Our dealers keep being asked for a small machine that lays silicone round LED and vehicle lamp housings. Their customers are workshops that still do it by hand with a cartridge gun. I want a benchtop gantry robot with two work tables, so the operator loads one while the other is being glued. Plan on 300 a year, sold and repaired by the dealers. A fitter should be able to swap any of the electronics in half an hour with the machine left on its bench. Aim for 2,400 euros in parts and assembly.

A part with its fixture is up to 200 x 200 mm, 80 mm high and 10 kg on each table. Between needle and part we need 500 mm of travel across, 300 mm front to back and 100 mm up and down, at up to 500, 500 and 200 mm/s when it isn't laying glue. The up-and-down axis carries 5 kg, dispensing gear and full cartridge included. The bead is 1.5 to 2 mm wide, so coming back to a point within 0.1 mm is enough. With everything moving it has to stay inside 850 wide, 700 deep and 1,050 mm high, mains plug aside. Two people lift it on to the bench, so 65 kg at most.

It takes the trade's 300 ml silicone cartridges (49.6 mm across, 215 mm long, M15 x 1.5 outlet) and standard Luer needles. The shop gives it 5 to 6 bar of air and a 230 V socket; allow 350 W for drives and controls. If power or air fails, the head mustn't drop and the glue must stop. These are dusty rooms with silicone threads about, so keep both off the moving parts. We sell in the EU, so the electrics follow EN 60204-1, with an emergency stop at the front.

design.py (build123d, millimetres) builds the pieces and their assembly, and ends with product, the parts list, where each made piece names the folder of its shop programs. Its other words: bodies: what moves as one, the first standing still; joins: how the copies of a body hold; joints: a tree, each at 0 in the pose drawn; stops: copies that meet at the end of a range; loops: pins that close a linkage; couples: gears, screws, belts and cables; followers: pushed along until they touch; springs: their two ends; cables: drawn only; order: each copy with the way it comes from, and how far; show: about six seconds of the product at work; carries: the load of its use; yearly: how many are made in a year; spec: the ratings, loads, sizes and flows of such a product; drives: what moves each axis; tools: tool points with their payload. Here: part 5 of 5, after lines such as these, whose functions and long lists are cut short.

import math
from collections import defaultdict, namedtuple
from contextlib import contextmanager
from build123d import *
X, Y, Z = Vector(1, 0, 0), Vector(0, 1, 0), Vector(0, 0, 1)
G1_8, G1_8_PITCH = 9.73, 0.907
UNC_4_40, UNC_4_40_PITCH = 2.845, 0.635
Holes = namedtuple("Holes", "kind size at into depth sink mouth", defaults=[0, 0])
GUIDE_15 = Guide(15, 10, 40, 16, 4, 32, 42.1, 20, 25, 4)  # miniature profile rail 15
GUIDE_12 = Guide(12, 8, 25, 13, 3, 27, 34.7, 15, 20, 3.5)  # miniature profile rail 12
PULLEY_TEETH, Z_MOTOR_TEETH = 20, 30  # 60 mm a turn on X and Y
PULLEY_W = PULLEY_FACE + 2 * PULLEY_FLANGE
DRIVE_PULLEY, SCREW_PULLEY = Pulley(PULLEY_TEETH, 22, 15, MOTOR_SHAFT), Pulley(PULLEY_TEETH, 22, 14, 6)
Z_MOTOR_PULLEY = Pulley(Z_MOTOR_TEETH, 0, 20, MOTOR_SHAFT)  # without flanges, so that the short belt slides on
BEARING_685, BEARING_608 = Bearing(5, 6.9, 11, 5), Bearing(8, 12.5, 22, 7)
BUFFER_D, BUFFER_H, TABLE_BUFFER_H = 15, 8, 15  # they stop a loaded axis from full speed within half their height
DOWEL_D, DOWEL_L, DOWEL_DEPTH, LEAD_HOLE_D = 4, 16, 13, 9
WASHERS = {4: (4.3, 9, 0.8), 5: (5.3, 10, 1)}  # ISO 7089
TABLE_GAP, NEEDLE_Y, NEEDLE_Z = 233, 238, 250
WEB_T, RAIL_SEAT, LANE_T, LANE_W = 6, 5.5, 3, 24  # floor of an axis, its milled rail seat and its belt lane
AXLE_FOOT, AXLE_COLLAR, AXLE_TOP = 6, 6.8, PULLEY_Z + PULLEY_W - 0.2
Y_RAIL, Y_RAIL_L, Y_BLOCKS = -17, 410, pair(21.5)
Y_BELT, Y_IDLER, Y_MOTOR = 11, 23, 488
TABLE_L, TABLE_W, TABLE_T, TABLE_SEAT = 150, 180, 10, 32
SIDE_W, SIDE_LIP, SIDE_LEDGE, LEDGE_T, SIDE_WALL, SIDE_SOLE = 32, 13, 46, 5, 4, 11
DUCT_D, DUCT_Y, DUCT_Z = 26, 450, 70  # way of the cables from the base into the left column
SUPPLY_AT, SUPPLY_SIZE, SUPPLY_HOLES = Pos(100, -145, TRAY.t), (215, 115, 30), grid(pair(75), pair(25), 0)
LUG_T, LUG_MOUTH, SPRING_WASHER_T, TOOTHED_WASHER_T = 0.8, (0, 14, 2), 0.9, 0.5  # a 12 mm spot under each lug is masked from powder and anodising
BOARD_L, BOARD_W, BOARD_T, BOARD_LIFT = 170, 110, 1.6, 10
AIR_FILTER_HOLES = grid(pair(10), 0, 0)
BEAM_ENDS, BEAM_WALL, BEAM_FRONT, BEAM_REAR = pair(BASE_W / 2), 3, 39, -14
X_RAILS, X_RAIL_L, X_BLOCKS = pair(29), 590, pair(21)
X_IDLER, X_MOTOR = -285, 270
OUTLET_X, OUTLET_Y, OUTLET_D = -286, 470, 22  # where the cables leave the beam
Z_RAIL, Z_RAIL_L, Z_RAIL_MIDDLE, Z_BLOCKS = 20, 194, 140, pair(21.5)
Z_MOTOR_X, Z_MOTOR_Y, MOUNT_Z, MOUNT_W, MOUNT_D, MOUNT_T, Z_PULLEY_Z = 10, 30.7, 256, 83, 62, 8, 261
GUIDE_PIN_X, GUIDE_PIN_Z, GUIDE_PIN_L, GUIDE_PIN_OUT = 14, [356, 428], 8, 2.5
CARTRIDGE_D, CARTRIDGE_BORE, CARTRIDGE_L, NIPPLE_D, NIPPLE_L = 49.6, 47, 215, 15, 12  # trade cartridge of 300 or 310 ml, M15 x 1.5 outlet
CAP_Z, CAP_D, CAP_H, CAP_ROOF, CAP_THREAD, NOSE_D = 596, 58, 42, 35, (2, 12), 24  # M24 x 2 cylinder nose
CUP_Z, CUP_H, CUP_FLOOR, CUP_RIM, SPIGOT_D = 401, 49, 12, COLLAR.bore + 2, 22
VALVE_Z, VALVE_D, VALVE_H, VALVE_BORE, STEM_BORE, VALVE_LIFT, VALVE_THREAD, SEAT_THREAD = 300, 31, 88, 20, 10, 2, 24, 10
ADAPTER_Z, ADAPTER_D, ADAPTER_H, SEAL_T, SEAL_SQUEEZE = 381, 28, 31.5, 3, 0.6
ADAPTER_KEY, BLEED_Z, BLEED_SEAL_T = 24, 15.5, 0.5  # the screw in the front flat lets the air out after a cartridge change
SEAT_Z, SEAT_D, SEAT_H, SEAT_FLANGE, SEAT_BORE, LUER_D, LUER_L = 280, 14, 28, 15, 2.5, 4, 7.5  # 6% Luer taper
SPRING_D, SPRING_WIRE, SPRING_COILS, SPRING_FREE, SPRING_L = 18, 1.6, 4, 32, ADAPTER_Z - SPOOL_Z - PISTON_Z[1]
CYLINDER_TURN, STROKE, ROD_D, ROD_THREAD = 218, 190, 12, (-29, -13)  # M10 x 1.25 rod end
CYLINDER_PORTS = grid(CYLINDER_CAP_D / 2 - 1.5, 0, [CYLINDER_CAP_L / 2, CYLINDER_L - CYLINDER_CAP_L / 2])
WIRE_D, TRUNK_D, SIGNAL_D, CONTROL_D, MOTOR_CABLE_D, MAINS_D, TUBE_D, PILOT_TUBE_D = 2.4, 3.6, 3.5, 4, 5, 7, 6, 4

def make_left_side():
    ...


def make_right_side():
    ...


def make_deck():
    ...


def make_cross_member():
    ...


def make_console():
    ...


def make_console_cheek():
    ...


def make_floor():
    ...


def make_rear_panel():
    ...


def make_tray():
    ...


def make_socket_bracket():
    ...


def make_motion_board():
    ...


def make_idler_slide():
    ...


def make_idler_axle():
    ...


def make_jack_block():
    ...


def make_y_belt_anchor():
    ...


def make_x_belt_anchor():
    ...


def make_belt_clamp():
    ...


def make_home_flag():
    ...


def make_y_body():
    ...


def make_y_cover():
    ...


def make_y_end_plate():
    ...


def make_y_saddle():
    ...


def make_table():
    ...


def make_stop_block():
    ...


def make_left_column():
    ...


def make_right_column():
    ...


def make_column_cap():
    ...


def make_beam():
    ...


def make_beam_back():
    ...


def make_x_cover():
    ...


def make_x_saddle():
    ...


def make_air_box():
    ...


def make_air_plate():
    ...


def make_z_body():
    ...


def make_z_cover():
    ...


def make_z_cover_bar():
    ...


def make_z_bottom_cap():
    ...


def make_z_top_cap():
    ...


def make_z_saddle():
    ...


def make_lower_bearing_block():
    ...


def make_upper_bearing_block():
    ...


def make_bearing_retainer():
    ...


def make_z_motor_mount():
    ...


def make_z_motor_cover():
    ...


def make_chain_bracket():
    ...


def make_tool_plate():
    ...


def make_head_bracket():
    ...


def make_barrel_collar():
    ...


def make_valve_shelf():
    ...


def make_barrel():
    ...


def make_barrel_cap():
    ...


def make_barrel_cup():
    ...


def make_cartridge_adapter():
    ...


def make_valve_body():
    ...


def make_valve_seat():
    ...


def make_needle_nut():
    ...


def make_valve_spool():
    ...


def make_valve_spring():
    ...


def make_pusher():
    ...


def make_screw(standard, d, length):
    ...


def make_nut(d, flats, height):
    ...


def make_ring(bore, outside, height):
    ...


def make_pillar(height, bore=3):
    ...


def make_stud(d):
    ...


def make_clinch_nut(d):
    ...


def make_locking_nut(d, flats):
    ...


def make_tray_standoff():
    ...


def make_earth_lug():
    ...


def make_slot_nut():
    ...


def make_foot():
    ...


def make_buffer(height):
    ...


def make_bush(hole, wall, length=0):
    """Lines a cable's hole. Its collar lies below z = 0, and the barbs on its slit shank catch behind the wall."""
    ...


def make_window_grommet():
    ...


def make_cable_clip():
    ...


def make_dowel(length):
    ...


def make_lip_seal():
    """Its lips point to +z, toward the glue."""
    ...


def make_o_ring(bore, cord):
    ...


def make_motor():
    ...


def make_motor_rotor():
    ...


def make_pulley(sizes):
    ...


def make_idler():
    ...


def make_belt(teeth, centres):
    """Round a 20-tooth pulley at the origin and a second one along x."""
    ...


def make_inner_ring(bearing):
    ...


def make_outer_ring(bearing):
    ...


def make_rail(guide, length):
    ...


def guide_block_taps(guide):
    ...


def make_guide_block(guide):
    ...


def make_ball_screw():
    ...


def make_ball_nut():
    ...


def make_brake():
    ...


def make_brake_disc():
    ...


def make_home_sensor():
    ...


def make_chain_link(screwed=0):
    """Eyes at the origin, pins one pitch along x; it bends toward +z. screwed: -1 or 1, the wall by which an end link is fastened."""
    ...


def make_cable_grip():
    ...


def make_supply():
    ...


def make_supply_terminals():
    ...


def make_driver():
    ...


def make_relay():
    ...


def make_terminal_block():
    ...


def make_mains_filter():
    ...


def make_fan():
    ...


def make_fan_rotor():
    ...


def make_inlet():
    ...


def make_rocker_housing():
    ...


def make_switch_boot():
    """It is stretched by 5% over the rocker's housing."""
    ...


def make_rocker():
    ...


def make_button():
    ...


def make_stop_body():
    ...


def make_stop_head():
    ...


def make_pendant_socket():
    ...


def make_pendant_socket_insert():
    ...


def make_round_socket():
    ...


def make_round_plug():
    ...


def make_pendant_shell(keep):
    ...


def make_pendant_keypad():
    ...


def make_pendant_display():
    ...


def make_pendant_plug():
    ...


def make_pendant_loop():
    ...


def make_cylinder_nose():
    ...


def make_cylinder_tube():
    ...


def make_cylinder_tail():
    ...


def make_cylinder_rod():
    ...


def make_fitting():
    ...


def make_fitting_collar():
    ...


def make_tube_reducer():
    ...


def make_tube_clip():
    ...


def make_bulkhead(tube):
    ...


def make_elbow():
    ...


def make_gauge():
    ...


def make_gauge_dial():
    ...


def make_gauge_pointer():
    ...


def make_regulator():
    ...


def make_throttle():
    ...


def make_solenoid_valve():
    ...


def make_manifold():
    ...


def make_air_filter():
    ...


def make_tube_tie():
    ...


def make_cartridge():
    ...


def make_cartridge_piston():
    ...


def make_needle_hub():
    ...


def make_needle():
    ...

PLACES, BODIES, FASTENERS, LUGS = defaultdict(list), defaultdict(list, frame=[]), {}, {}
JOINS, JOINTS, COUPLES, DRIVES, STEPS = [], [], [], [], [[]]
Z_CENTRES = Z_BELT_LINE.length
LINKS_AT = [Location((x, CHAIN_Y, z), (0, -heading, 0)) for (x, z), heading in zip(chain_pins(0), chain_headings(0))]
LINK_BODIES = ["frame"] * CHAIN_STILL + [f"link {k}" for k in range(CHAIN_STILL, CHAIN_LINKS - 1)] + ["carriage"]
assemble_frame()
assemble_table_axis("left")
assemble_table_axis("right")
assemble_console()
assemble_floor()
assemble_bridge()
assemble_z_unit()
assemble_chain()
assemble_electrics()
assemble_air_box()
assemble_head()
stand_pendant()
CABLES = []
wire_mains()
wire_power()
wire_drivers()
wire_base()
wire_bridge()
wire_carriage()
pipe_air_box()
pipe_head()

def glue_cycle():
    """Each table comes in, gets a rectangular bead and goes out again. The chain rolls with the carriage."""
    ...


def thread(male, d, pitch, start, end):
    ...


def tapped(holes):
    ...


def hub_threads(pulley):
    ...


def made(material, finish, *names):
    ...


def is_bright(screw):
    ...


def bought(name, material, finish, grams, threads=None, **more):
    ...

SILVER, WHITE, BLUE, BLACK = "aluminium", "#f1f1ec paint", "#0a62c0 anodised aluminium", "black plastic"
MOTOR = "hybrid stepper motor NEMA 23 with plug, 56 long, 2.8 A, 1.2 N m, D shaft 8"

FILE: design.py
Y_GUIDE, Z_GUIDE = (f"profile rail and carriage miniature 15, standard, {length} long, 4.61 kN" for length in (Y_RAIL_L, Z_RAIL_L))
X_GUIDE = f"profile rail and carriage miniature 12, standard, {X_RAIL_L} long, 2.84 kN"
BALL_SCREW, BRAKE = "ball screw and nut 12 x 10, thread 205 long, ends machined", "spring-applied brake 0.5 N m, 24 V 6 W, with flange, D bore 6"
CHAIN, PENDANT = "closed cable chain 15 x 40, pitch 22, R44", "teach pendant with LCD and 31 keys, RS-232, 5 V"
CYLINDER, FITTING = "round air cylinder 32 x 190, double-acting, 480 N at 6 bar", "short push-in fitting G1/8 with sealing ring, 4 mm tube"
CARTRIDGE, NEEDLE, GAUGE = "cartridge of neutral-cure silicone 300 ml, M15 x 1.5", "dispensing needle 14 G, Luer", "panel pressure gauge 40, 0 to 10 bar"
STOP, ROCKER = "emergency stop button 16 mm, 30 mm low head, twist release, 2 NC", "lit mains rocker switch KCD4, 31 x 25, 2-pole, 230 V 16 A"
FAN, SOCKET, FIXED_BEARING = "cooling fan 60 x 25, 24 V 2 W", "D-sub socket DE-9, solder cups", "angular contact ball bearing 708, 8 x 22 x 7"
SUPPLY = "caged switch-mode power supply 230 V to 24 V, 350 W, with screw terminals"
ROUND_PLUGS = {"Valve": 4, "Motor": 4, "Carriage": 5}
PIECES = {
    **made("aluminium 6063-T6", SILVER, "Left side", "Right side", "Left column", "Right column", "Beam", "Beam back", "X cover", "X saddle",
           "Y body", "Y cover", "Y saddle", "Z body", "Z cover"),
    **made("aluminium 6063-T6", WHITE, "Console"),
    **made("aluminium 6061-T6", SILVER, "Deck", "Cross member", "Table", "Stop block", "Idler slide", "Jack block",
           "X belt anchor", "Y belt anchor", "Z saddle",
           "Lower bearing block", "Upper bearing block", "Z motor mount", "Tool plate", "Barrel", "Barrel cap", "Barrel cup", "Pusher"),
    **made("aluminium 6061-T6", BLUE, "Head bracket", "Barrel collar", "Valve shelf", "Valve body"),
    **made("aluminium 5052-H32", SILVER, "Y end plate", "Column cap", "Z bottom cap", "Z top cap"),
    **made("steel DC01", WHITE, "Console cheek", "Floor", "Rear panel", "Air box", "Z motor cover"),
    **made("steel DC01", "zinc steel", "Tray", "Air plate", "Home flag", "Belt clamp", "Bearing retainer"),
    **made("steel DC01", "black paint", "Chain bracket"),
    **made("stainless steel 303", "stainless steel", "Idler axle", "Cartridge adapter", "Valve seat", "Valve spool"),
    **made("FR4", "green plastic", "Motion board"),
    **made("steel DC01", "zinc steel", "Socket bracket"),
    **made("stainless steel 303", "stainless steel", "Needle nut"),
    **made("stainless steel 304", "stainless steel", "Valve spring"),
    **made("aluminium 6061-T6", SILVER, "Z cover bar"),
    **{name: {"bought": f"{standard} M{d}x{length}", "finish": "nickel" if is_bright(name) else "blackened steel"}
       for name, (standard, d, length) in FASTENERS.items()},
    "Locking nut M3": {"bought": "ISO10511 M3"},
    "Locking nut M4": {"bought": "ISO10511 M4"},
    "Clinch nut M3": {"bought": "CLINCH M3"},
    "Clinch nut M4": {"bought": "CLINCH M4"},
    "Clinch stud M3": {"bought": "STUD M3x12"},
    "Spring washer": bought("spring lock washer M4, DIN 127 B, 4.1 x 7.6 x 0.9", "spring steel", "zinc steel", 0.2),
    "Toothed washer": bought("toothed lock washer M4, DIN 6797 A, 4.3 x 8 x 0.5", "spring steel", "zinc steel", 0.1),
    "Earth nut": {"bought": "ISO4032 M4"},
    **{f"Washer M{d}": {"bought": f"ISO7089 M{d}"} for d in WASHERS},
    "Lock nut M8": {"bought": "ISO4035 M8x1"},
    "Rod nut": {"bought": "ISO4035 M10x1.25"},
    "Tray standoff": bought("self-clinching keyhole standoff, 10 long, for a 5.4 mm hole and a 2 mm tray", "stainless steel 303", "stainless steel", 2),
    "Earth stud": {"bought": "STUD M4x12"},
    "Dowel": {"bought": "ISO2338 4x16"},
    "Guide pin": {"bought": "ISO2338 4x8"},
    "Stem seal": {"bought": "ORING 10x1.5", "material": "rubber FKM"},
    "Glue seal": bought("U-cup rod lip seal 10 x 14 x 2.8", "rubber FKM", "black rubber", 0.3),
    "Seat seal": {"bought": "ORING 8x1.5", "material": "rubber FKM"},
    "Adapter seal": {"bought": "ORING 22x1.5", "material": "rubber NBR"},
    "Piston seal": {"bought": "ORING 17x1.5", "material": "rubber NBR"},
    "Idler bearing inner ring": {"bought": "BEARING 685"},
    "Idler bearing outer ring": {"bought": "BEARING 685"},
    "Floating bearing inner ring": {"bought": "BEARING 608"},
    "Floating bearing outer ring": {"bought": "BEARING 608"},
    "Fixed bearing inner ring": bought(FIXED_BEARING, "bearing steel", "ground steel", 4),
    "Fixed bearing outer ring": bought(FIXED_BEARING, "bearing steel", "ground steel", 8),
    "Idler spacer": bought("bearing spacer 5.1 x 6.8 x 2.7", "mild steel", "bright steel", 0.3),
    "Tube tie": bought("cable tie 4.8 wide", "PA6", "white plastic", 0.4, flexible=True),
    "Earth lug": bought("ring terminal M4, 1.5 mm2", "copper", "tin", 1),
    "Board pillar": bought("brass hexagon pillar M3 x 10, male-female", "brass", "brass", 2.2, [thread(True, 3, 0.5, 0, -6), thread(False, 3, 0.5, 10, 4)]),
    "Jack screw": bought("D-sub jack screw, M3 stud, 4-40 UNC socket", "brass", "nickel", 1.2,
                         [thread(True, 3, 0.5, 0, -6), thread(False, UNC_4_40, UNC_4_40_PITCH, 5, 1.5)]),
    "Slot nut": bought("T-slot nut for profile, slot 6, M6, drop-in with ball, steel", "mild steel", "zinc steel", 6.1, [thread(False, 6, 1, 0.9, -5)]),
    "Foot": bought("rubber foot with stud 40 x 20, M8 x 23, 75 kg", "rubber", "black rubber", 48, [thread(True, 8, 1.25, 0, 23)]),
    "Buffer": bought("rubber buffer 15 x 8 with steel stud M4 x 6", "rubber", "black rubber", 3.5, [thread(True, 4, 0.7, 0, -6)]),
    "Table buffer": bought("rubber buffer 15 x 15 with steel stud M4 x 6", "rubber", "black rubber", 5, [thread(True, 4, 0.7, 0, -6)]),
    "Switch boot": bought("insulating rubber boot for the tabs of a 31 x 25 rocker", "rubber", "black rubber", 4),
    "Lead bush": bought("nylon snap bush for a 9 mm hole, 6 mm wall", "PA6", BLACK, 0.3),
    "Duct bush": bought("nylon snap bush for a 26 mm hole, 4 mm wall, 32 long", "PA6", BLACK, 2.3),
    "Outlet bush": bought("nylon snap bush for a 22 mm hole, 3 mm wall", "PA6", BLACK, 0.5),
    "Window grommet": bought("oval rubber cable grommet for a 40 x 26 opening, groove 4", "rubber", "black rubber", 1.1),
    "Cable grip": bought("slit rubber strain relief for cable chain 15 x 40, six ways", "rubber", "black rubber", 2.5),
    "Cable clip": bought("latching nylon cable clip 24 x 7, for an M3 screw", "PA6", "white plastic", 1.6),
    "Tube reducer": bought("straight push-in reducer with mounting lug, 6 to 4 mm tube", "PBT", "light grey plastic", 3),
    "Tube clip": bought("nylon P-clip for a 4 mm tube", "PA6", "white plastic", 0.5),
    "Motor": bought(MOTOR, "laminated steel", "black paint", 480),
    "Motor rotor": bought(MOTOR, "stainless steel 303", "ground steel", 220),
    "Drive pulley": bought("timing pulley HTD 3M, 20 teeth, 9 mm belt, bore 8", "aluminium 6061", "aluminium", 10, hub_threads(DRIVE_PULLEY)),
    "Screw pulley": bought("timing pulley HTD 3M, 20 teeth, 9 mm belt, bore 6", "aluminium 6061", "aluminium", 11, hub_threads(SCREW_PULLEY)),
    "Z motor pulley": bought("timing pulley HTD 3M, 30 teeth, 9 mm belt, bore 8, no flanges", "aluminium 6061", "aluminium", 24, hub_threads(Z_MOTOR_PULLEY)),
    "Idler": bought("toothed idler pulley HTD 3M, 20 teeth, 9 mm belt, seats 11", "aluminium 6061", "aluminium", 6),
    "X belt": bought("timing belt round-tooth 3 mm, 9 wide, endless, 1170 long, 390 teeth", "rubber", "black rubber", 23, flexible=True),
    "Y belt": bought("timing belt round-tooth 3 mm, 9 wide, endless, 990 long, 330 teeth", "rubber", "black rubber", 19.5, flexible=True),
    "Z belt": bought("timing belt round-tooth 3 mm, 9 wide, endless, 204 long, 68 teeth", "rubber", "black rubber", 4, flexible=True),
    "X rail": bought(X_GUIDE, "bearing steel", "ground steel", 384),
    "X guide block": bought(X_GUIDE, "bearing steel", "ground steel", 34, tapped(guide_block_taps(GUIDE_12))),
    "Y rail": bought(Y_GUIDE, "bearing steel", "ground steel", 435),
    "Y guide block": bought(Y_GUIDE, "bearing steel", "ground steel", 59, tapped(guide_block_taps(GUIDE_15))),
    "Z rail": bought(Z_GUIDE, "bearing steel", "ground steel", 206),
    "Z guide block": bought(Z_GUIDE, "bearing steel", "ground steel", 59, tapped(guide_block_taps(GUIDE_15))),
    "Ball screw": bought(BALL_SCREW, "bearing steel", "bright steel", 190, [thread(True, 8, 1, Z_PULLEY_Z, Z_PULLEY_Z - 7)]),
    "Ball nut": bought(BALL_SCREW, "bearing steel", "grey steel", 137),
    "Brake": bought(BRAKE, "mild steel S235", "zinc steel", 185),
    "Brake disc": bought(BRAKE, "mild steel S235", "blackened steel", 15),
    "Home sensor": bought("slotted optical sensor 6 mm, NPN, 5 to 24 V", "PBT", BLACK, 4),
    **dict.fromkeys(("Chain fixed end", "Chain link", "Chain moving end"), bought(CHAIN, "PA6", BLACK, 9)),
    "Power supply": bought(SUPPLY, "aluminium", "aluminium", 735, tapped(Holes("tapped", 4, SUPPLY_HOLES, Z, 4))),
    "Supply terminals": bought(SUPPLY, "PBT", BLACK, 25),
    "Stepper driver": bought("microstep driver 20 to 50 V, 4.2 A, 118 x 75 x 34, plug-in terminals", "aluminium", "black paint", 280),
    "Power relay": bought("two-channel safety relay with monitored reset, force-guided NO 8 A, 1 instant and 2 with 0.2 s off-delay, "
                          "24 V 2 W, flanged, plug-in terminals", "PBT", "dark grey plastic", 160),
    "Terminal block": bought("fused distribution terminal block 30 A with minus bar, blade fuses 2 x 7.5 A, 3 x 2 A", "PA6", "grey plastic", 60),
    "Mains filter": bought("mains filter 250 V 6 A", "PBT", "grey plastic", 110),
    "Mains inlet": bought("IEC appliance inlet C14, 10 A, with fuse T4A, snap-in, 1.5 mm panel", "PA6", BLACK, 17),
    "Mains switch": bought(ROCKER, "PA6", BLACK, 11.2),
    "Mains switch rocker": bought(ROCKER, "PC", "#a3151c plastic", 3.8),
    "Fan": bought(FAN, "PBT", BLACK, 38),
    "Fan rotor": bought(FAN, "PBT", "dark grey plastic", 26),
    "Button": bought("panel push button 19 mm, momentary, flush, 5 A", "stainless steel 304", "stainless steel", 25, [thread(True, 19, 1, 0, -16)]),
    "Button nut": bought("panel nut M19 x 1", "brass", "nickel", 4.2, [thread(False, 19, 1, 0, 3)]),
    "Stop button": bought(STOP, "PA6", "#e9b421 plastic", 10, [thread(True, 16, 1, 0, -9.5)]),
    "Stop button head": bought(STOP, "PA6", "#d3282c plastic", 6),
    "Stop button nut": bought("panel nut M16 x 1", "PA6", "grey plastic", 1.5, [thread(False, 16, 1, 0, 4)]),
    "Pendant socket": bought(SOCKET, "mild steel", "nickel", 5),
    "Pendant socket insert": bought(SOCKET, "PBT", "#1c56a8 plastic", 2),
    **{f"{name} socket": bought(f"round panel socket GX12, {pins} pins, 5 A", "brass", "nickel", 6, [thread(True, 12, 1, 0, -9), thread(True, 12, 1, 2, 7)])
       for name, pins in ROUND_PLUGS.items()},
    **{f"{name} plug": bought(f"round angled plug GX12, {pins} pins, 5 A", "PA6", BLACK, 9, [thread(False, 12, 1, 2, 7.6)]) for name, pins in ROUND_PLUGS.items()},
    "Panel nut M12": bought("panel nut M12 x 1", "brass", "nickel", 1.6, [thread(False, 12, 1, 0, 3)]),
    "Pendant back": bought(PENDANT, "ABS", "#262626 plastic", 70),
    "Pendant front": bought(PENDANT, "ABS", "#333333 plastic", 60),
    "Pendant keypad": bought(PENDANT, "PC", "#dfe6ee plastic", 110),
    "Pendant display": bought(PENDANT, "glass", "#c9d0d0 plastic", 60),
    "Pendant plug": bought(PENDANT, "mild steel", "nickel", 7),
    "Pendant loop": bought(PENDANT, "ABS", "#ee8f2a plastic", 6),
    "Bulkhead union": bought("push-in bulkhead union M12 x 1, 6 to 4 mm tube", "brass", "nickel", 14, [thread(True, 12, 1, 0, -12)]),
    "Return union": bought("push-in bulkhead union M12 x 1, 4 mm tube", "brass", "nickel", 15, [thread(True, 12, 1, 0, -12)]),
    "Gauge": bought(GAUGE, "stainless steel 304", "chrome", 65, [thread(True, 40, 1, 0, -20)]),
    "Gauge dial": bought(GAUGE, "aluminium", "white paint", 1.5),
    "Gauge pointer": bought(GAUGE, "aluminium", "black paint", 0.2),
    "Gauge ring": bought("panel ring nut M40 x 1", "PA6", BLACK, 4, [thread(False, 40, 1, 0, 5)]),
    "Throttle": bought("panel throttle valve with check, 4 mm push-in ports", "PBT", BLACK, 25, [thread(True, 14, 1, 0, 7)]),
    "Throttle nut": bought("panel nut M14 x 1", "PA6", BLACK, 0.4, [thread(False, 14, 1, 0, 3)]),
    "Regulator": bought("panel air regulator 0.5 to 8 bar, push-in ports and gauge port", "aluminium", BLACK, 160, [thread(True, 30, 1.5, 0, 12)]),
    "Regulator nut": bought("panel ring nut M30 x 1.5", "PA6", BLACK, 4, [thread(False, 30, 1.5, 0, 7)]),
    "Feed solenoid": bought("solenoid valve 5/3, centre vented, two coils 24 V 1.5 W, 4 mm push-in ports", "aluminium", "light grey plastic", 85),
    "Dose solenoid": bought("solenoid valve 5/2, 24 V 1.5 W, 4 mm push-in ports, silenced exhausts", "aluminium", "light grey plastic", 75),
    "Manifold": bought("push-in manifold, 3 ports 4 mm", "PBT", BLACK, 12),
    "Air filter": bought("air filter 5 um with bowl, 6 mm push-in ports", "aluminium", "dark grey paint", 120,
                         tapped(Holes("tapped", 4, AIR_FILTER_HOLES, Z, 8))),
    "Valve elbow": bought("compact push-in elbow M5 with sealing ring, 6 mm tube, swivelling", "brass", BLACK, 6, [thread(True, 5, 0.8, 0, -4)]),
    "Cylinder nose": bought(CYLINDER, "aluminium", "#1d262b paint", 55,
                            [thread(True, NOSE_D, 2, 0, -10), thread(False, G1_8, G1_8_PITCH, CYLINDER_PORTS[0], Vector(CYLINDER_PORTS[0]) - X * 6.6)]),
    "Cylinder tail": bought(CYLINDER, "aluminium", "#1d262b paint", 60,
                            [thread(False, G1_8, G1_8_PITCH, CYLINDER_PORTS[1], Vector(CYLINDER_PORTS[1]) - X * 6.6)]),
    "Cylinder tube": bought(CYLINDER, "aluminium", SILVER, 100),
    "Cylinder rod": bought(CYLINDER, "steel C45", "chrome", 270, [thread(True, 10, 1.25, *ROD_THREAD)]),
    "Cylinder fitting": bought(FITTING, "brass", "brass", 9, [thread(True, G1_8, G1_8_PITCH, 0, -6)]),
    "Cylinder fitting collar": bought(FITTING, "acetal (POM)", "#2b3480 plastic", 0.3),
    "Cartridge": bought(CARTRIDGE, "HDPE", "white plastic", 44, [thread(True, NIPPLE_D, 1.5, 0, -NIPPLE_L)]),  # without its 309 g of silicone
    "Cartridge piston": bought(CARTRIDGE, "HDPE", "white plastic", 6),
    "Cartridge seal": bought("flat seal 10.5 x 14 x 3", "rubber FKM", "black rubber", 0.4),
    "Bleed seal": bought("sealing washer 3 x 5.5 x 0.5", "PA6", "white plastic", 0.01),
    "Needle hub": bought(NEEDLE, "PP", "#7d7b3e plastic", 0.3),
    "Needle": bought(NEEDLE, "stainless steel 304", "stainless steel", 0.3),
}


def copies(name, piece):
    return [at * piece for at in PLACES[name]]


def screws(name):
    return copies(name, make_screw(*FASTENERS[name]))


if __name__ == "__main__":
    assembly = Compound(children=[
        *copies("Left side", make_left_side()),  # Left side
        *copies("Right side", make_right_side()),  # Right side
        *copies("Left column", make_left_column()),  # Left column
        *copies("Right column", make_right_column()),  # Right column
        *copies("Beam", make_beam()),  # Beam
        *copies("Beam back", make_beam_back()),  # Beam back
        *copies("X cover", make_x_cover()),  # X cover
        *copies("X saddle", make_x_saddle()),  # X saddle
        *copies("Y body", make_y_body()),  # Y body
        *copies("Y cover", make_y_cover()),  # Y cover
        *copies("Y saddle", make_y_saddle()),  # Y saddle
        *copies("Z body", make_z_body()),  # Z body
        *copies("Z cover", make_z_cover()),  # Z cover
        *copies("Console", make_console()),  # Console
        *copies("Deck", make_deck()),  # Deck
        *copies("Cross member", make_cross_member()),  # Cross member
        *copies("Table", make_table()),  # Table
        *copies("Stop block", make_stop_block()),  # Stop block
        *copies("Idler slide", make_idler_slide()),  # Idler slide
        *copies("Jack block", make_jack_block()),  # Jack block
        *copies("X belt anchor", make_x_belt_anchor()),  # X belt anchor
        *copies("Y belt anchor", make_y_belt_anchor()),  # Y belt anchor
        *copies("Z saddle", make_z_saddle()),  # Z saddle
        *copies("Lower bearing block", make_lower_bearing_block()),  # Lower bearing block
        *copies("Upper bearing block", make_upper_bearing_block()),  # Upper bearing block
        *copies("Z motor mount", make_z_motor_mount()),  # Z motor mount
        *copies("Tool plate", make_tool_plate()),  # Tool plate
        *copies("Barrel", make_barrel()),  # Barrel
        *copies("Barrel cap", make_barrel_cap()),  # Barrel cap
        *copies("Barrel cup", make_barrel_cup()),  # Barrel cup
        *copies("Pusher", make_pusher()),  # Pusher
        *copies("Head bracket", make_head_bracket()),  # Head bracket
        *copies("Barrel collar", make_barrel_collar()),  # Barrel collar
        *copies("Valve shelf", make_valve_shelf()),  # Valve shelf
        *copies("Valve body", make_valve_body()),  # Valve body
        *copies("Y end plate", make_y_end_plate()),  # Y end plate
        *copies("Column cap", make_column_cap()),  # Column cap
        *copies("Z bottom cap", make_z_bottom_cap()),  # Z bottom cap
        *copies("Z top cap", make_z_top_cap()),  # Z top cap
        *copies("Console cheek", make_console_cheek()),  # Console cheek
        *copies("Floor", make_floor()),  # Floor
        *copies("Rear panel", make_rear_panel()),  # Rear panel
        *copies("Air box", make_air_box()),  # Air box
        *copies("Z motor cover", make_z_motor_cover()),  # Z motor cover
        *copies("Tray", make_tray()),  # Tray
        *copies("Air plate", make_air_plate()),  # Air plate
        *copies("Home flag", make_home_flag()),  # Home flag
        *copies("Belt clamp", make_belt_clamp()),  # Belt clamp
        *copies("Bearing retainer", make_bearing_retainer()),  # Bearing retainer
        *copies("Chain bracket", make_chain_bracket()),  # Chain bracket
        *copies("Idler axle", make_idler_axle()),  # Idler axle
        *copies("Cartridge adapter", make_cartridge_adapter()),  # Cartridge adapter
        *copies("Valve seat", make_valve_seat()),  # Valve seat
        *copies("Valve spool", make_valve_spool()),  # Valve spool
        *copies("Motion board", make_motion_board()),  # Motion board
        *copies("Socket bracket", make_socket_bracket()),  # Socket bracket
        *copies("Needle nut", make_needle_nut()),  # Needle nut
        *copies("Valve spring", make_valve_spring()),  # Valve spring
        *copies("Z cover bar", make_z_cover_bar()),  # Z cover bar
        *copies("Locking nut M3", make_locking_nut(3, 5.5)),  # Locking nut M3
        *copies("Locking nut M4", make_locking_nut(4, 7)),  # Locking nut M4
        *copies("Clinch nut M3", make_clinch_nut(3)),  # Clinch nut M3
        *copies("Clinch nut M4", make_clinch_nut(4)),  # Clinch nut M4
        *copies("Clinch stud M3", make_stud(3)),  # Clinch stud M3
        *copies("Spring washer", make_ring(4.1, 7.6, SPRING_WASHER_T)),  # Spring washer
        *copies("Toothed washer", make_ring(4.3, 8, TOOTHED_WASHER_T)),  # Toothed washer
        *copies("Earth nut", make_nut(4, 7, 3.2)),  # Earth nut
        *copies("Washer M4", make_ring(*WASHERS[4])),  # Washer M4
        *copies("Washer M5", make_ring(*WASHERS[5])),  # Washer M5
        *copies("Lock nut M8", make_nut(8, 13, 4)),  # Lock nut M8
        *copies("Rod nut", make_nut(10, 16, 5)),  # Rod nut
        *copies("Tray standoff", make_tray_standoff()),  # Tray standoff
        *copies("Earth stud", make_stud(4)),  # Earth stud
        *copies("Dowel", make_dowel(DOWEL_L)),  # Dowel
        *copies("Guide pin", make_dowel(GUIDE_PIN_L)),  # Guide pin
        *copies("Stem seal", make_o_ring(10, 1.5)),  # Stem seal
        *copies("Glue seal", make_lip_seal()),  # Glue seal
        *copies("Seat seal", make_o_ring(8, 1.5)),  # Seat seal
        *copies("Adapter seal", make_o_ring(22, 1.5)),  # Adapter seal
        *copies("Piston seal", make_o_ring(17, 1.5)),  # Piston seal
        *copies("Idler bearing inner ring", make_inner_ring(BEARING_685)),  # Idler bearing inner ring
        *copies("Idler bearing outer ring", make_outer_ring(BEARING_685)),  # Idler bearing outer ring
        *copies("Floating bearing inner ring", make_inner_ring(BEARING_608)),  # Floating bearing inner ring
        *copies("Floating bearing outer ring", make_outer_ring(BEARING_608)),  # Floating bearing outer ring
        *copies("Fixed bearing inner ring", make_inner_ring(BEARING_608)),  # Fixed bearing inner ring
        *copies("Fixed bearing outer ring", make_outer_ring(BEARING_608)),  # Fixed bearing outer ring
        *copies("Idler spacer", make_ring(5.1, AXLE_COLLAR, PULLEY_W - 2 * BEARING_685.width)),  # Idler spacer
        *copies("Tube tie", make_tube_tie()),  # Tube tie
        *copies("Earth lug", make_earth_lug()),  # Earth lug
        *copies("Board pillar", make_pillar(BOARD_LIFT)),  # Board pillar
        *copies("Jack screw", make_pillar(5, UNC_4_40)),  # Jack screw
        *copies("Slot nut", make_slot_nut()),  # Slot nut
        *copies("Foot", make_foot()),  # Foot
        *copies("Buffer", make_buffer(BUFFER_H)),  # Buffer
        *copies("Table buffer", make_buffer(TABLE_BUFFER_H)),  # Table buffer
        *copies("Switch boot", make_switch_boot()),  # Switch boot
        *copies("Lead bush", make_bush(LEAD_HOLE_D, WEB_T)),  # Lead bush
        *copies("Duct bush", make_bush(DUCT_D, SIDE_WALL, SIDE_W)),  # Duct bush
        *copies("Outlet bush", make_bush(OUTLET_D, BEAM_WALL)),  # Outlet bush
        *copies("Window grommet", make_window_grommet()),  # Window grommet
        *copies("Cable grip", make_cable_grip()),  # Cable grip
        *copies("Cable clip", make_cable_clip()),  # Cable clip
        *copies("Tube reducer", make_tube_reducer()),  # Tube reducer
        *copies("Tube clip", make_tube_clip()),  # Tube clip
        *copies("Motor", make_motor()),  # Motor
        *copies("Motor rotor", make_motor_rotor()),  # Motor rotor
        *copies("Drive pulley", make_pulley(DRIVE_PULLEY)),  # Drive pulley
        *copies("Screw pulley", make_pulley(SCREW_PULLEY)),  # Screw pulley
        *copies("Z motor pulley", make_pulley(Z_MOTOR_PULLEY)),  # Z motor pulley
        *copies("Idler", make_idler()),  # Idler
        *copies("X belt", make_belt(PULLEY_TEETH, X_MOTOR - X_IDLER)),  # X belt
        *copies("Y belt", make_belt(PULLEY_TEETH, Y_MOTOR - Y_IDLER)),  # Y belt
        *copies("Z belt", make_belt(Z_MOTOR_TEETH, Z_CENTRES)),  # Z belt
        *copies("X rail", make_rail(GUIDE_12, X_RAIL_L)),  # X rail
        *copies("X guide block", make_guide_block(GUIDE_12)),  # X guide block
        *copies("Y rail", make_rail(GUIDE_15, Y_RAIL_L)),  # Y rail
        *copies("Y guide block", make_guide_block(GUIDE_15)),  # Y guide block
        *copies("Z rail", make_rail(GUIDE_15, Z_RAIL_L)),  # Z rail
        *copies("Z guide block", make_guide_block(GUIDE_15)),  # Z guide block
        *copies("Ball screw", make_ball_screw()),  # Ball screw
        *copies("Ball nut", make_ball_nut()),  # Ball nut
        *copies("Brake", make_brake()),  # Brake
        *copies("Brake disc", make_brake_disc()),  # Brake disc
        *copies("Home sensor", make_home_sensor()),  # Home sensor
        *copies("Chain fixed end", make_chain_link(-1)),  # Chain fixed end
        *copies("Chain link", make_chain_link()),  # Chain link
        *copies("Chain moving end", make_chain_link(1)),  # Chain moving end
        *copies("Power supply", make_supply()),  # Power supply
        *copies("Supply terminals", make_supply_terminals()),  # Supply terminals
        *copies("Stepper driver", make_driver()),  # Stepper driver
        *copies("Power relay", make_relay()),  # Power relay
        *copies("Terminal block", make_terminal_block()),  # Terminal block
        *copies("Mains filter", make_mains_filter()),  # Mains filter
        *copies("Mains inlet", make_inlet()),  # Mains inlet
        *copies("Mains switch", make_rocker_housing()),  # Mains switch
        *copies("Mains switch rocker", make_rocker()),  # Mains switch rocker
        *copies("Fan", make_fan()),  # Fan
        *copies("Fan rotor", make_fan_rotor()),  # Fan rotor
        *copies("Button", make_button()),  # Button
        *copies("Button nut", make_nut(19, 22, 3)),  # Button nut
        *copies("Stop button", make_stop_body()),  # Stop button
        *copies("Stop button head", make_stop_head()),  # Stop button head
        *copies("Stop button nut", make_nut(16, 19, 4)),  # Stop button nut
        *copies("Pendant socket", make_pendant_socket()),  # Pendant socket
        *copies("Pendant socket insert", make_pendant_socket_insert()),  # Pendant socket insert
        *copies("Valve socket", make_round_socket()),  # Valve socket
        *copies("Valve plug", make_round_plug()),  # Valve plug
        *copies("Motor socket", make_round_socket()),  # Motor socket
        *copies("Motor plug", make_round_plug()),  # Motor plug
        *copies("Carriage socket", make_round_socket()),  # Carriage socket
        *copies("Carriage plug", make_round_plug()),  # Carriage plug
        *copies("Panel nut M12", make_nut(12, 14, 3)),  # Panel nut M12
        *copies("Pendant back", make_pendant_shell(Keep.BOTTOM)),  # Pendant back
        *copies("Pendant front", make_pendant_shell(Keep.TOP)),  # Pendant front
        *copies("Pendant keypad", make_pendant_keypad()),  # Pendant keypad
        *copies("Pendant display", make_pendant_display()),  # Pendant display
        *copies("Pendant plug", make_pendant_plug()),  # Pendant plug
        *copies("Pendant loop", make_pendant_loop()),  # Pendant loop
        *copies("Bulkhead union", make_bulkhead(TUBE_D)),  # Bulkhead union
        *copies("Return union", make_bulkhead(PILOT_TUBE_D)),  # Return union
        *copies("Gauge", make_gauge()),  # Gauge
        *copies("Gauge dial", make_gauge_dial()),  # Gauge dial
        *copies("Gauge pointer", make_gauge_pointer()),  # Gauge pointer
        *copies("Gauge ring", make_ring(40, 46, 5)),  # Gauge ring
        *copies("Throttle", make_throttle()),  # Throttle
        *copies("Throttle nut", make_nut(14, 17, 3)),  # Throttle nut
        *copies("Regulator", make_regulator()),  # Regulator
        *copies("Regulator nut", make_ring(30, 37, 7)),  # Regulator nut
        *copies("Feed solenoid", make_solenoid_valve()),  # Feed solenoid
        *copies("Dose solenoid", make_solenoid_valve()),  # Dose solenoid
        *copies("Manifold", make_manifold()),  # Manifold
        *copies("Air filter", make_air_filter()),  # Air filter
        *copies("Valve elbow", make_elbow()),  # Valve elbow
        *copies("Cylinder nose", make_cylinder_nose()),  # Cylinder nose
        *copies("Cylinder tail", make_cylinder_tail()),  # Cylinder tail
        *copies("Cylinder tube", make_cylinder_tube()),  # Cylinder tube
        *copies("Cylinder rod", make_cylinder_rod()),  # Cylinder rod
        *copies("Cylinder fitting", make_fitting()),  # Cylinder fitting
        *copies("Cylinder fitting collar", make_fitting_collar()),  # Cylinder fitting collar
        *copies("Cartridge", make_cartridge()),  # Cartridge
        *copies("Cartridge piston", make_cartridge_piston()),  # Cartridge piston
        *copies("Cartridge seal", make_ring(10.5, 14, SEAL_T)),  # Cartridge seal
        *copies("Bleed seal", make_ring(3, 5.5, BLEED_SEAL_T)),  # Bleed seal
        *copies("Needle hub", make_needle_hub()),  # Needle hub
        *copies("Needle", make_needle()),  # Needle
        *screws("Countersunk screw M3x12"),  # Countersunk screw M3x12
        *screws("Countersunk screw M3x8"),  # Countersunk screw M3x8
        *screws("Countersunk screw M4x14"),  # Countersunk screw M4x14
        *screws("Set screw M4x4"),  # Set screw M4x4
        *screws("Set screw M4x20"),  # Set screw M4x20
        *screws("Set screw M6x8"),  # Set screw M6x8
        *screws("Cap screw M3x6"),  # Cap screw M3x6
        *screws("Cap screw M3x8"),  # Cap screw M3x8
        *screws("Cap screw M3x10"),  # Cap screw M3x10
        *screws("Cap screw M3x20"),  # Cap screw M3x20
        *screws("Cap screw M3x30"),  # Cap screw M3x30
        *screws("Cap screw M4x10"),  # Cap screw M4x10
        *screws("Cap screw M4x12"),  # Cap screw M4x12
        *screws("Cap screw M4x14"),  # Cap screw M4x14
        *screws("Cap screw M4x16"),  # Cap screw M4x16
        *screws("Cap screw M4x20"),  # Cap screw M4x20
        *screws("Cap screw M4x25"),  # Cap screw M4x25
        *screws("Cap screw M5x12"),  # Cap screw M5x12
        *screws("Cap screw M5x20"),  # Cap screw M5x20
        *screws("Cap screw M6x12"),  # Cap screw M6x12
        *screws("Button screw M3x5"),  # Button screw M3x5
        *screws("Button screw M3x6"),  # Button screw M3x6
        *screws("Button screw M3x8"),  # Button screw M3x8
        *screws("Button screw M3x10"),  # Button screw M3x10
        *screws("Button screw M3x14"),  # Button screw M3x14
        *screws("Button screw M4x5"),  # Button screw M4x5
        *screws("Button screw M4x6"),  # Button screw M4x6
        *screws("Button screw M4x8"),  # Button screw M4x8
        *screws("Button screw M4x10"),  # Button screw M4x10
        *screws("Button screw M4x12"),  # Button screw M4x12
        *screws("Button screw M4x14"),  # Button screw M4x14
        *screws("Button screw M4x16"),  # Button screw M4x16
        *screws("Button screw M4x20"),  # Button screw M4x20
        *screws("Button screw M4x35"),  # Button screw M4x35
        *screws("Hex screw M5x12"),  # Hex screw M5x12
    ])

product = {
    "name": "Benchtop dual-table silicone dispensing robot",
    "yearly": 300,
    "pieces": PIECES,
    "bodies": BODIES,
    "joins": JOINS,
    "joints": JOINTS,
    "couples": COUPLES,
    "loops": [{"between": LINK_BODIES[-2:], "at": list(LINKS_AT[-1].position), "axis": [0, 1, 0]}],
    "followers": [{"joint": "cartridge piston", "between": ["Cartridge piston-1", "Pusher-1"],
                   "toward": -1}],  # it stays behind when the rod goes back
    "stops": [{"joint": "valve", "at": 0, "between": ["Valve spool-1", "Valve seat-1"]},
              {"joint": "valve", "at": VALVE_LIFT, "between": ["Valve spool-1", "Cartridge adapter-1"]}],
    "springs": [{"copy": "Valve spring-1", "from": ["spool", [0, NEEDLE_Y, ADAPTER_Z - SPRING_L]], "to": ["head", [0, NEEDLE_Y, ADAPTER_Z]]}],
    "drives": DRIVES,
    "tools": [{"on": "Tool plate-1", "at": [0, NEEDLE_Y, NEEDLE_Z], "payload_kg": 5},
              *[{"on": f"Table-{k}", "at": list((at * Pos(0, 0, TABLE_T)).position), "payload_kg": 10} for k, at in enumerate(PLACES["Table"], 1)]],
    "carries": [{"on": [table], "newtons": 100} for table in ("Table-1", "Table-2")],

    # Rails:   230 V, 3.4 A, fuse T4A, in sheathed cable with insulated push-on terminals: inlet, booted two-pole rocker, filter, supply
    #          24 V, 14.6 A, minus earthed: from the supply by 2.5 mm2 to the fuse block, and on by 1 mm2 behind each fuse
    #          7.5 A twice, each through a delayed contact of the safety relay to two drivers of 2.8 A;  2 A each for the board and the relay itself
    #          24 V safe, 0.5 A, fuse 2 A, through the relay's instant contact to the board's plug "stop": Z brake and the three valve coils
    #          5 V, 0.3 A from the board's converter: driver inputs, pendant and, by its 3.3 V regulator, the controller
    # Stop:    both closed contacts of the stop button go to the safety relay, which finds a stuck contact or a short between the channels.
    #          It closes again only when button 3, the reset, is pressed. The safe rail drops at once, and on that input
    #          the board brakes the motors; the drivers are cut 0.2 s later
    # Earth:   inlet to a stud of its own on the rear panel; from a second stud to the right side; from there to deck, console, floor and tray;
    #          from the tray to the supply's earth and minus. The rest carries 24 V only, and is bonded by steel screws in bare threads
    # Air:     5 to 6 bar by the filter to the manifold, and straight on by the dose valve to the spool. The regulator feeds only the cylinder:
    #          down by feed valve and throttle, with 2.8 bar in the cartridge at most, and up by the feed valve's second coil.
    #          Without current both ends of the cylinder are vented; without current or air the spool is shut
    # Motors:  Y left and Y right from their drivers to the motors' own plugs; X and Z by the tray's two sockets and up the left column,
    #          X along the beam, Z through the chain to a socket on the motor box
    # Brake:   board plug "brake", in one cable with the Z home sensor, to the motor box's second socket
    # Valves:  plug "valves", by the column to the air box's socket.  Fan: plug "fan"
    # Inputs:  four home sensors, three buttons and the safe rail, each on its 24 V opto input; there are no encoders
    # Plugs:   on the board each pin-out has a series and pin count of its own
    "cables": CABLES,
    "order": STEPS[0],
    "show": glue_cycle(),
    "spec": {"grams": 59000, "size": [732, None, 918], "volts": 230, "watts": 350,
             "loads": [{"in": "Valve body-1", "bar": 6}, {"on": "Tool plate-1", "newtons": 50, "way": [0, 0, -1]}],
             "flows": [{"of": "silicone", "bar": 3, "in": [0, NEEDLE_Y, CUP_Z - 5], "out": [0, NEEDLE_Y, SEAT_Z + 1],
                        "open": {"valve": VALVE_LIFT}, "shut": {"valve": 0}, "bore": 1}]},
}
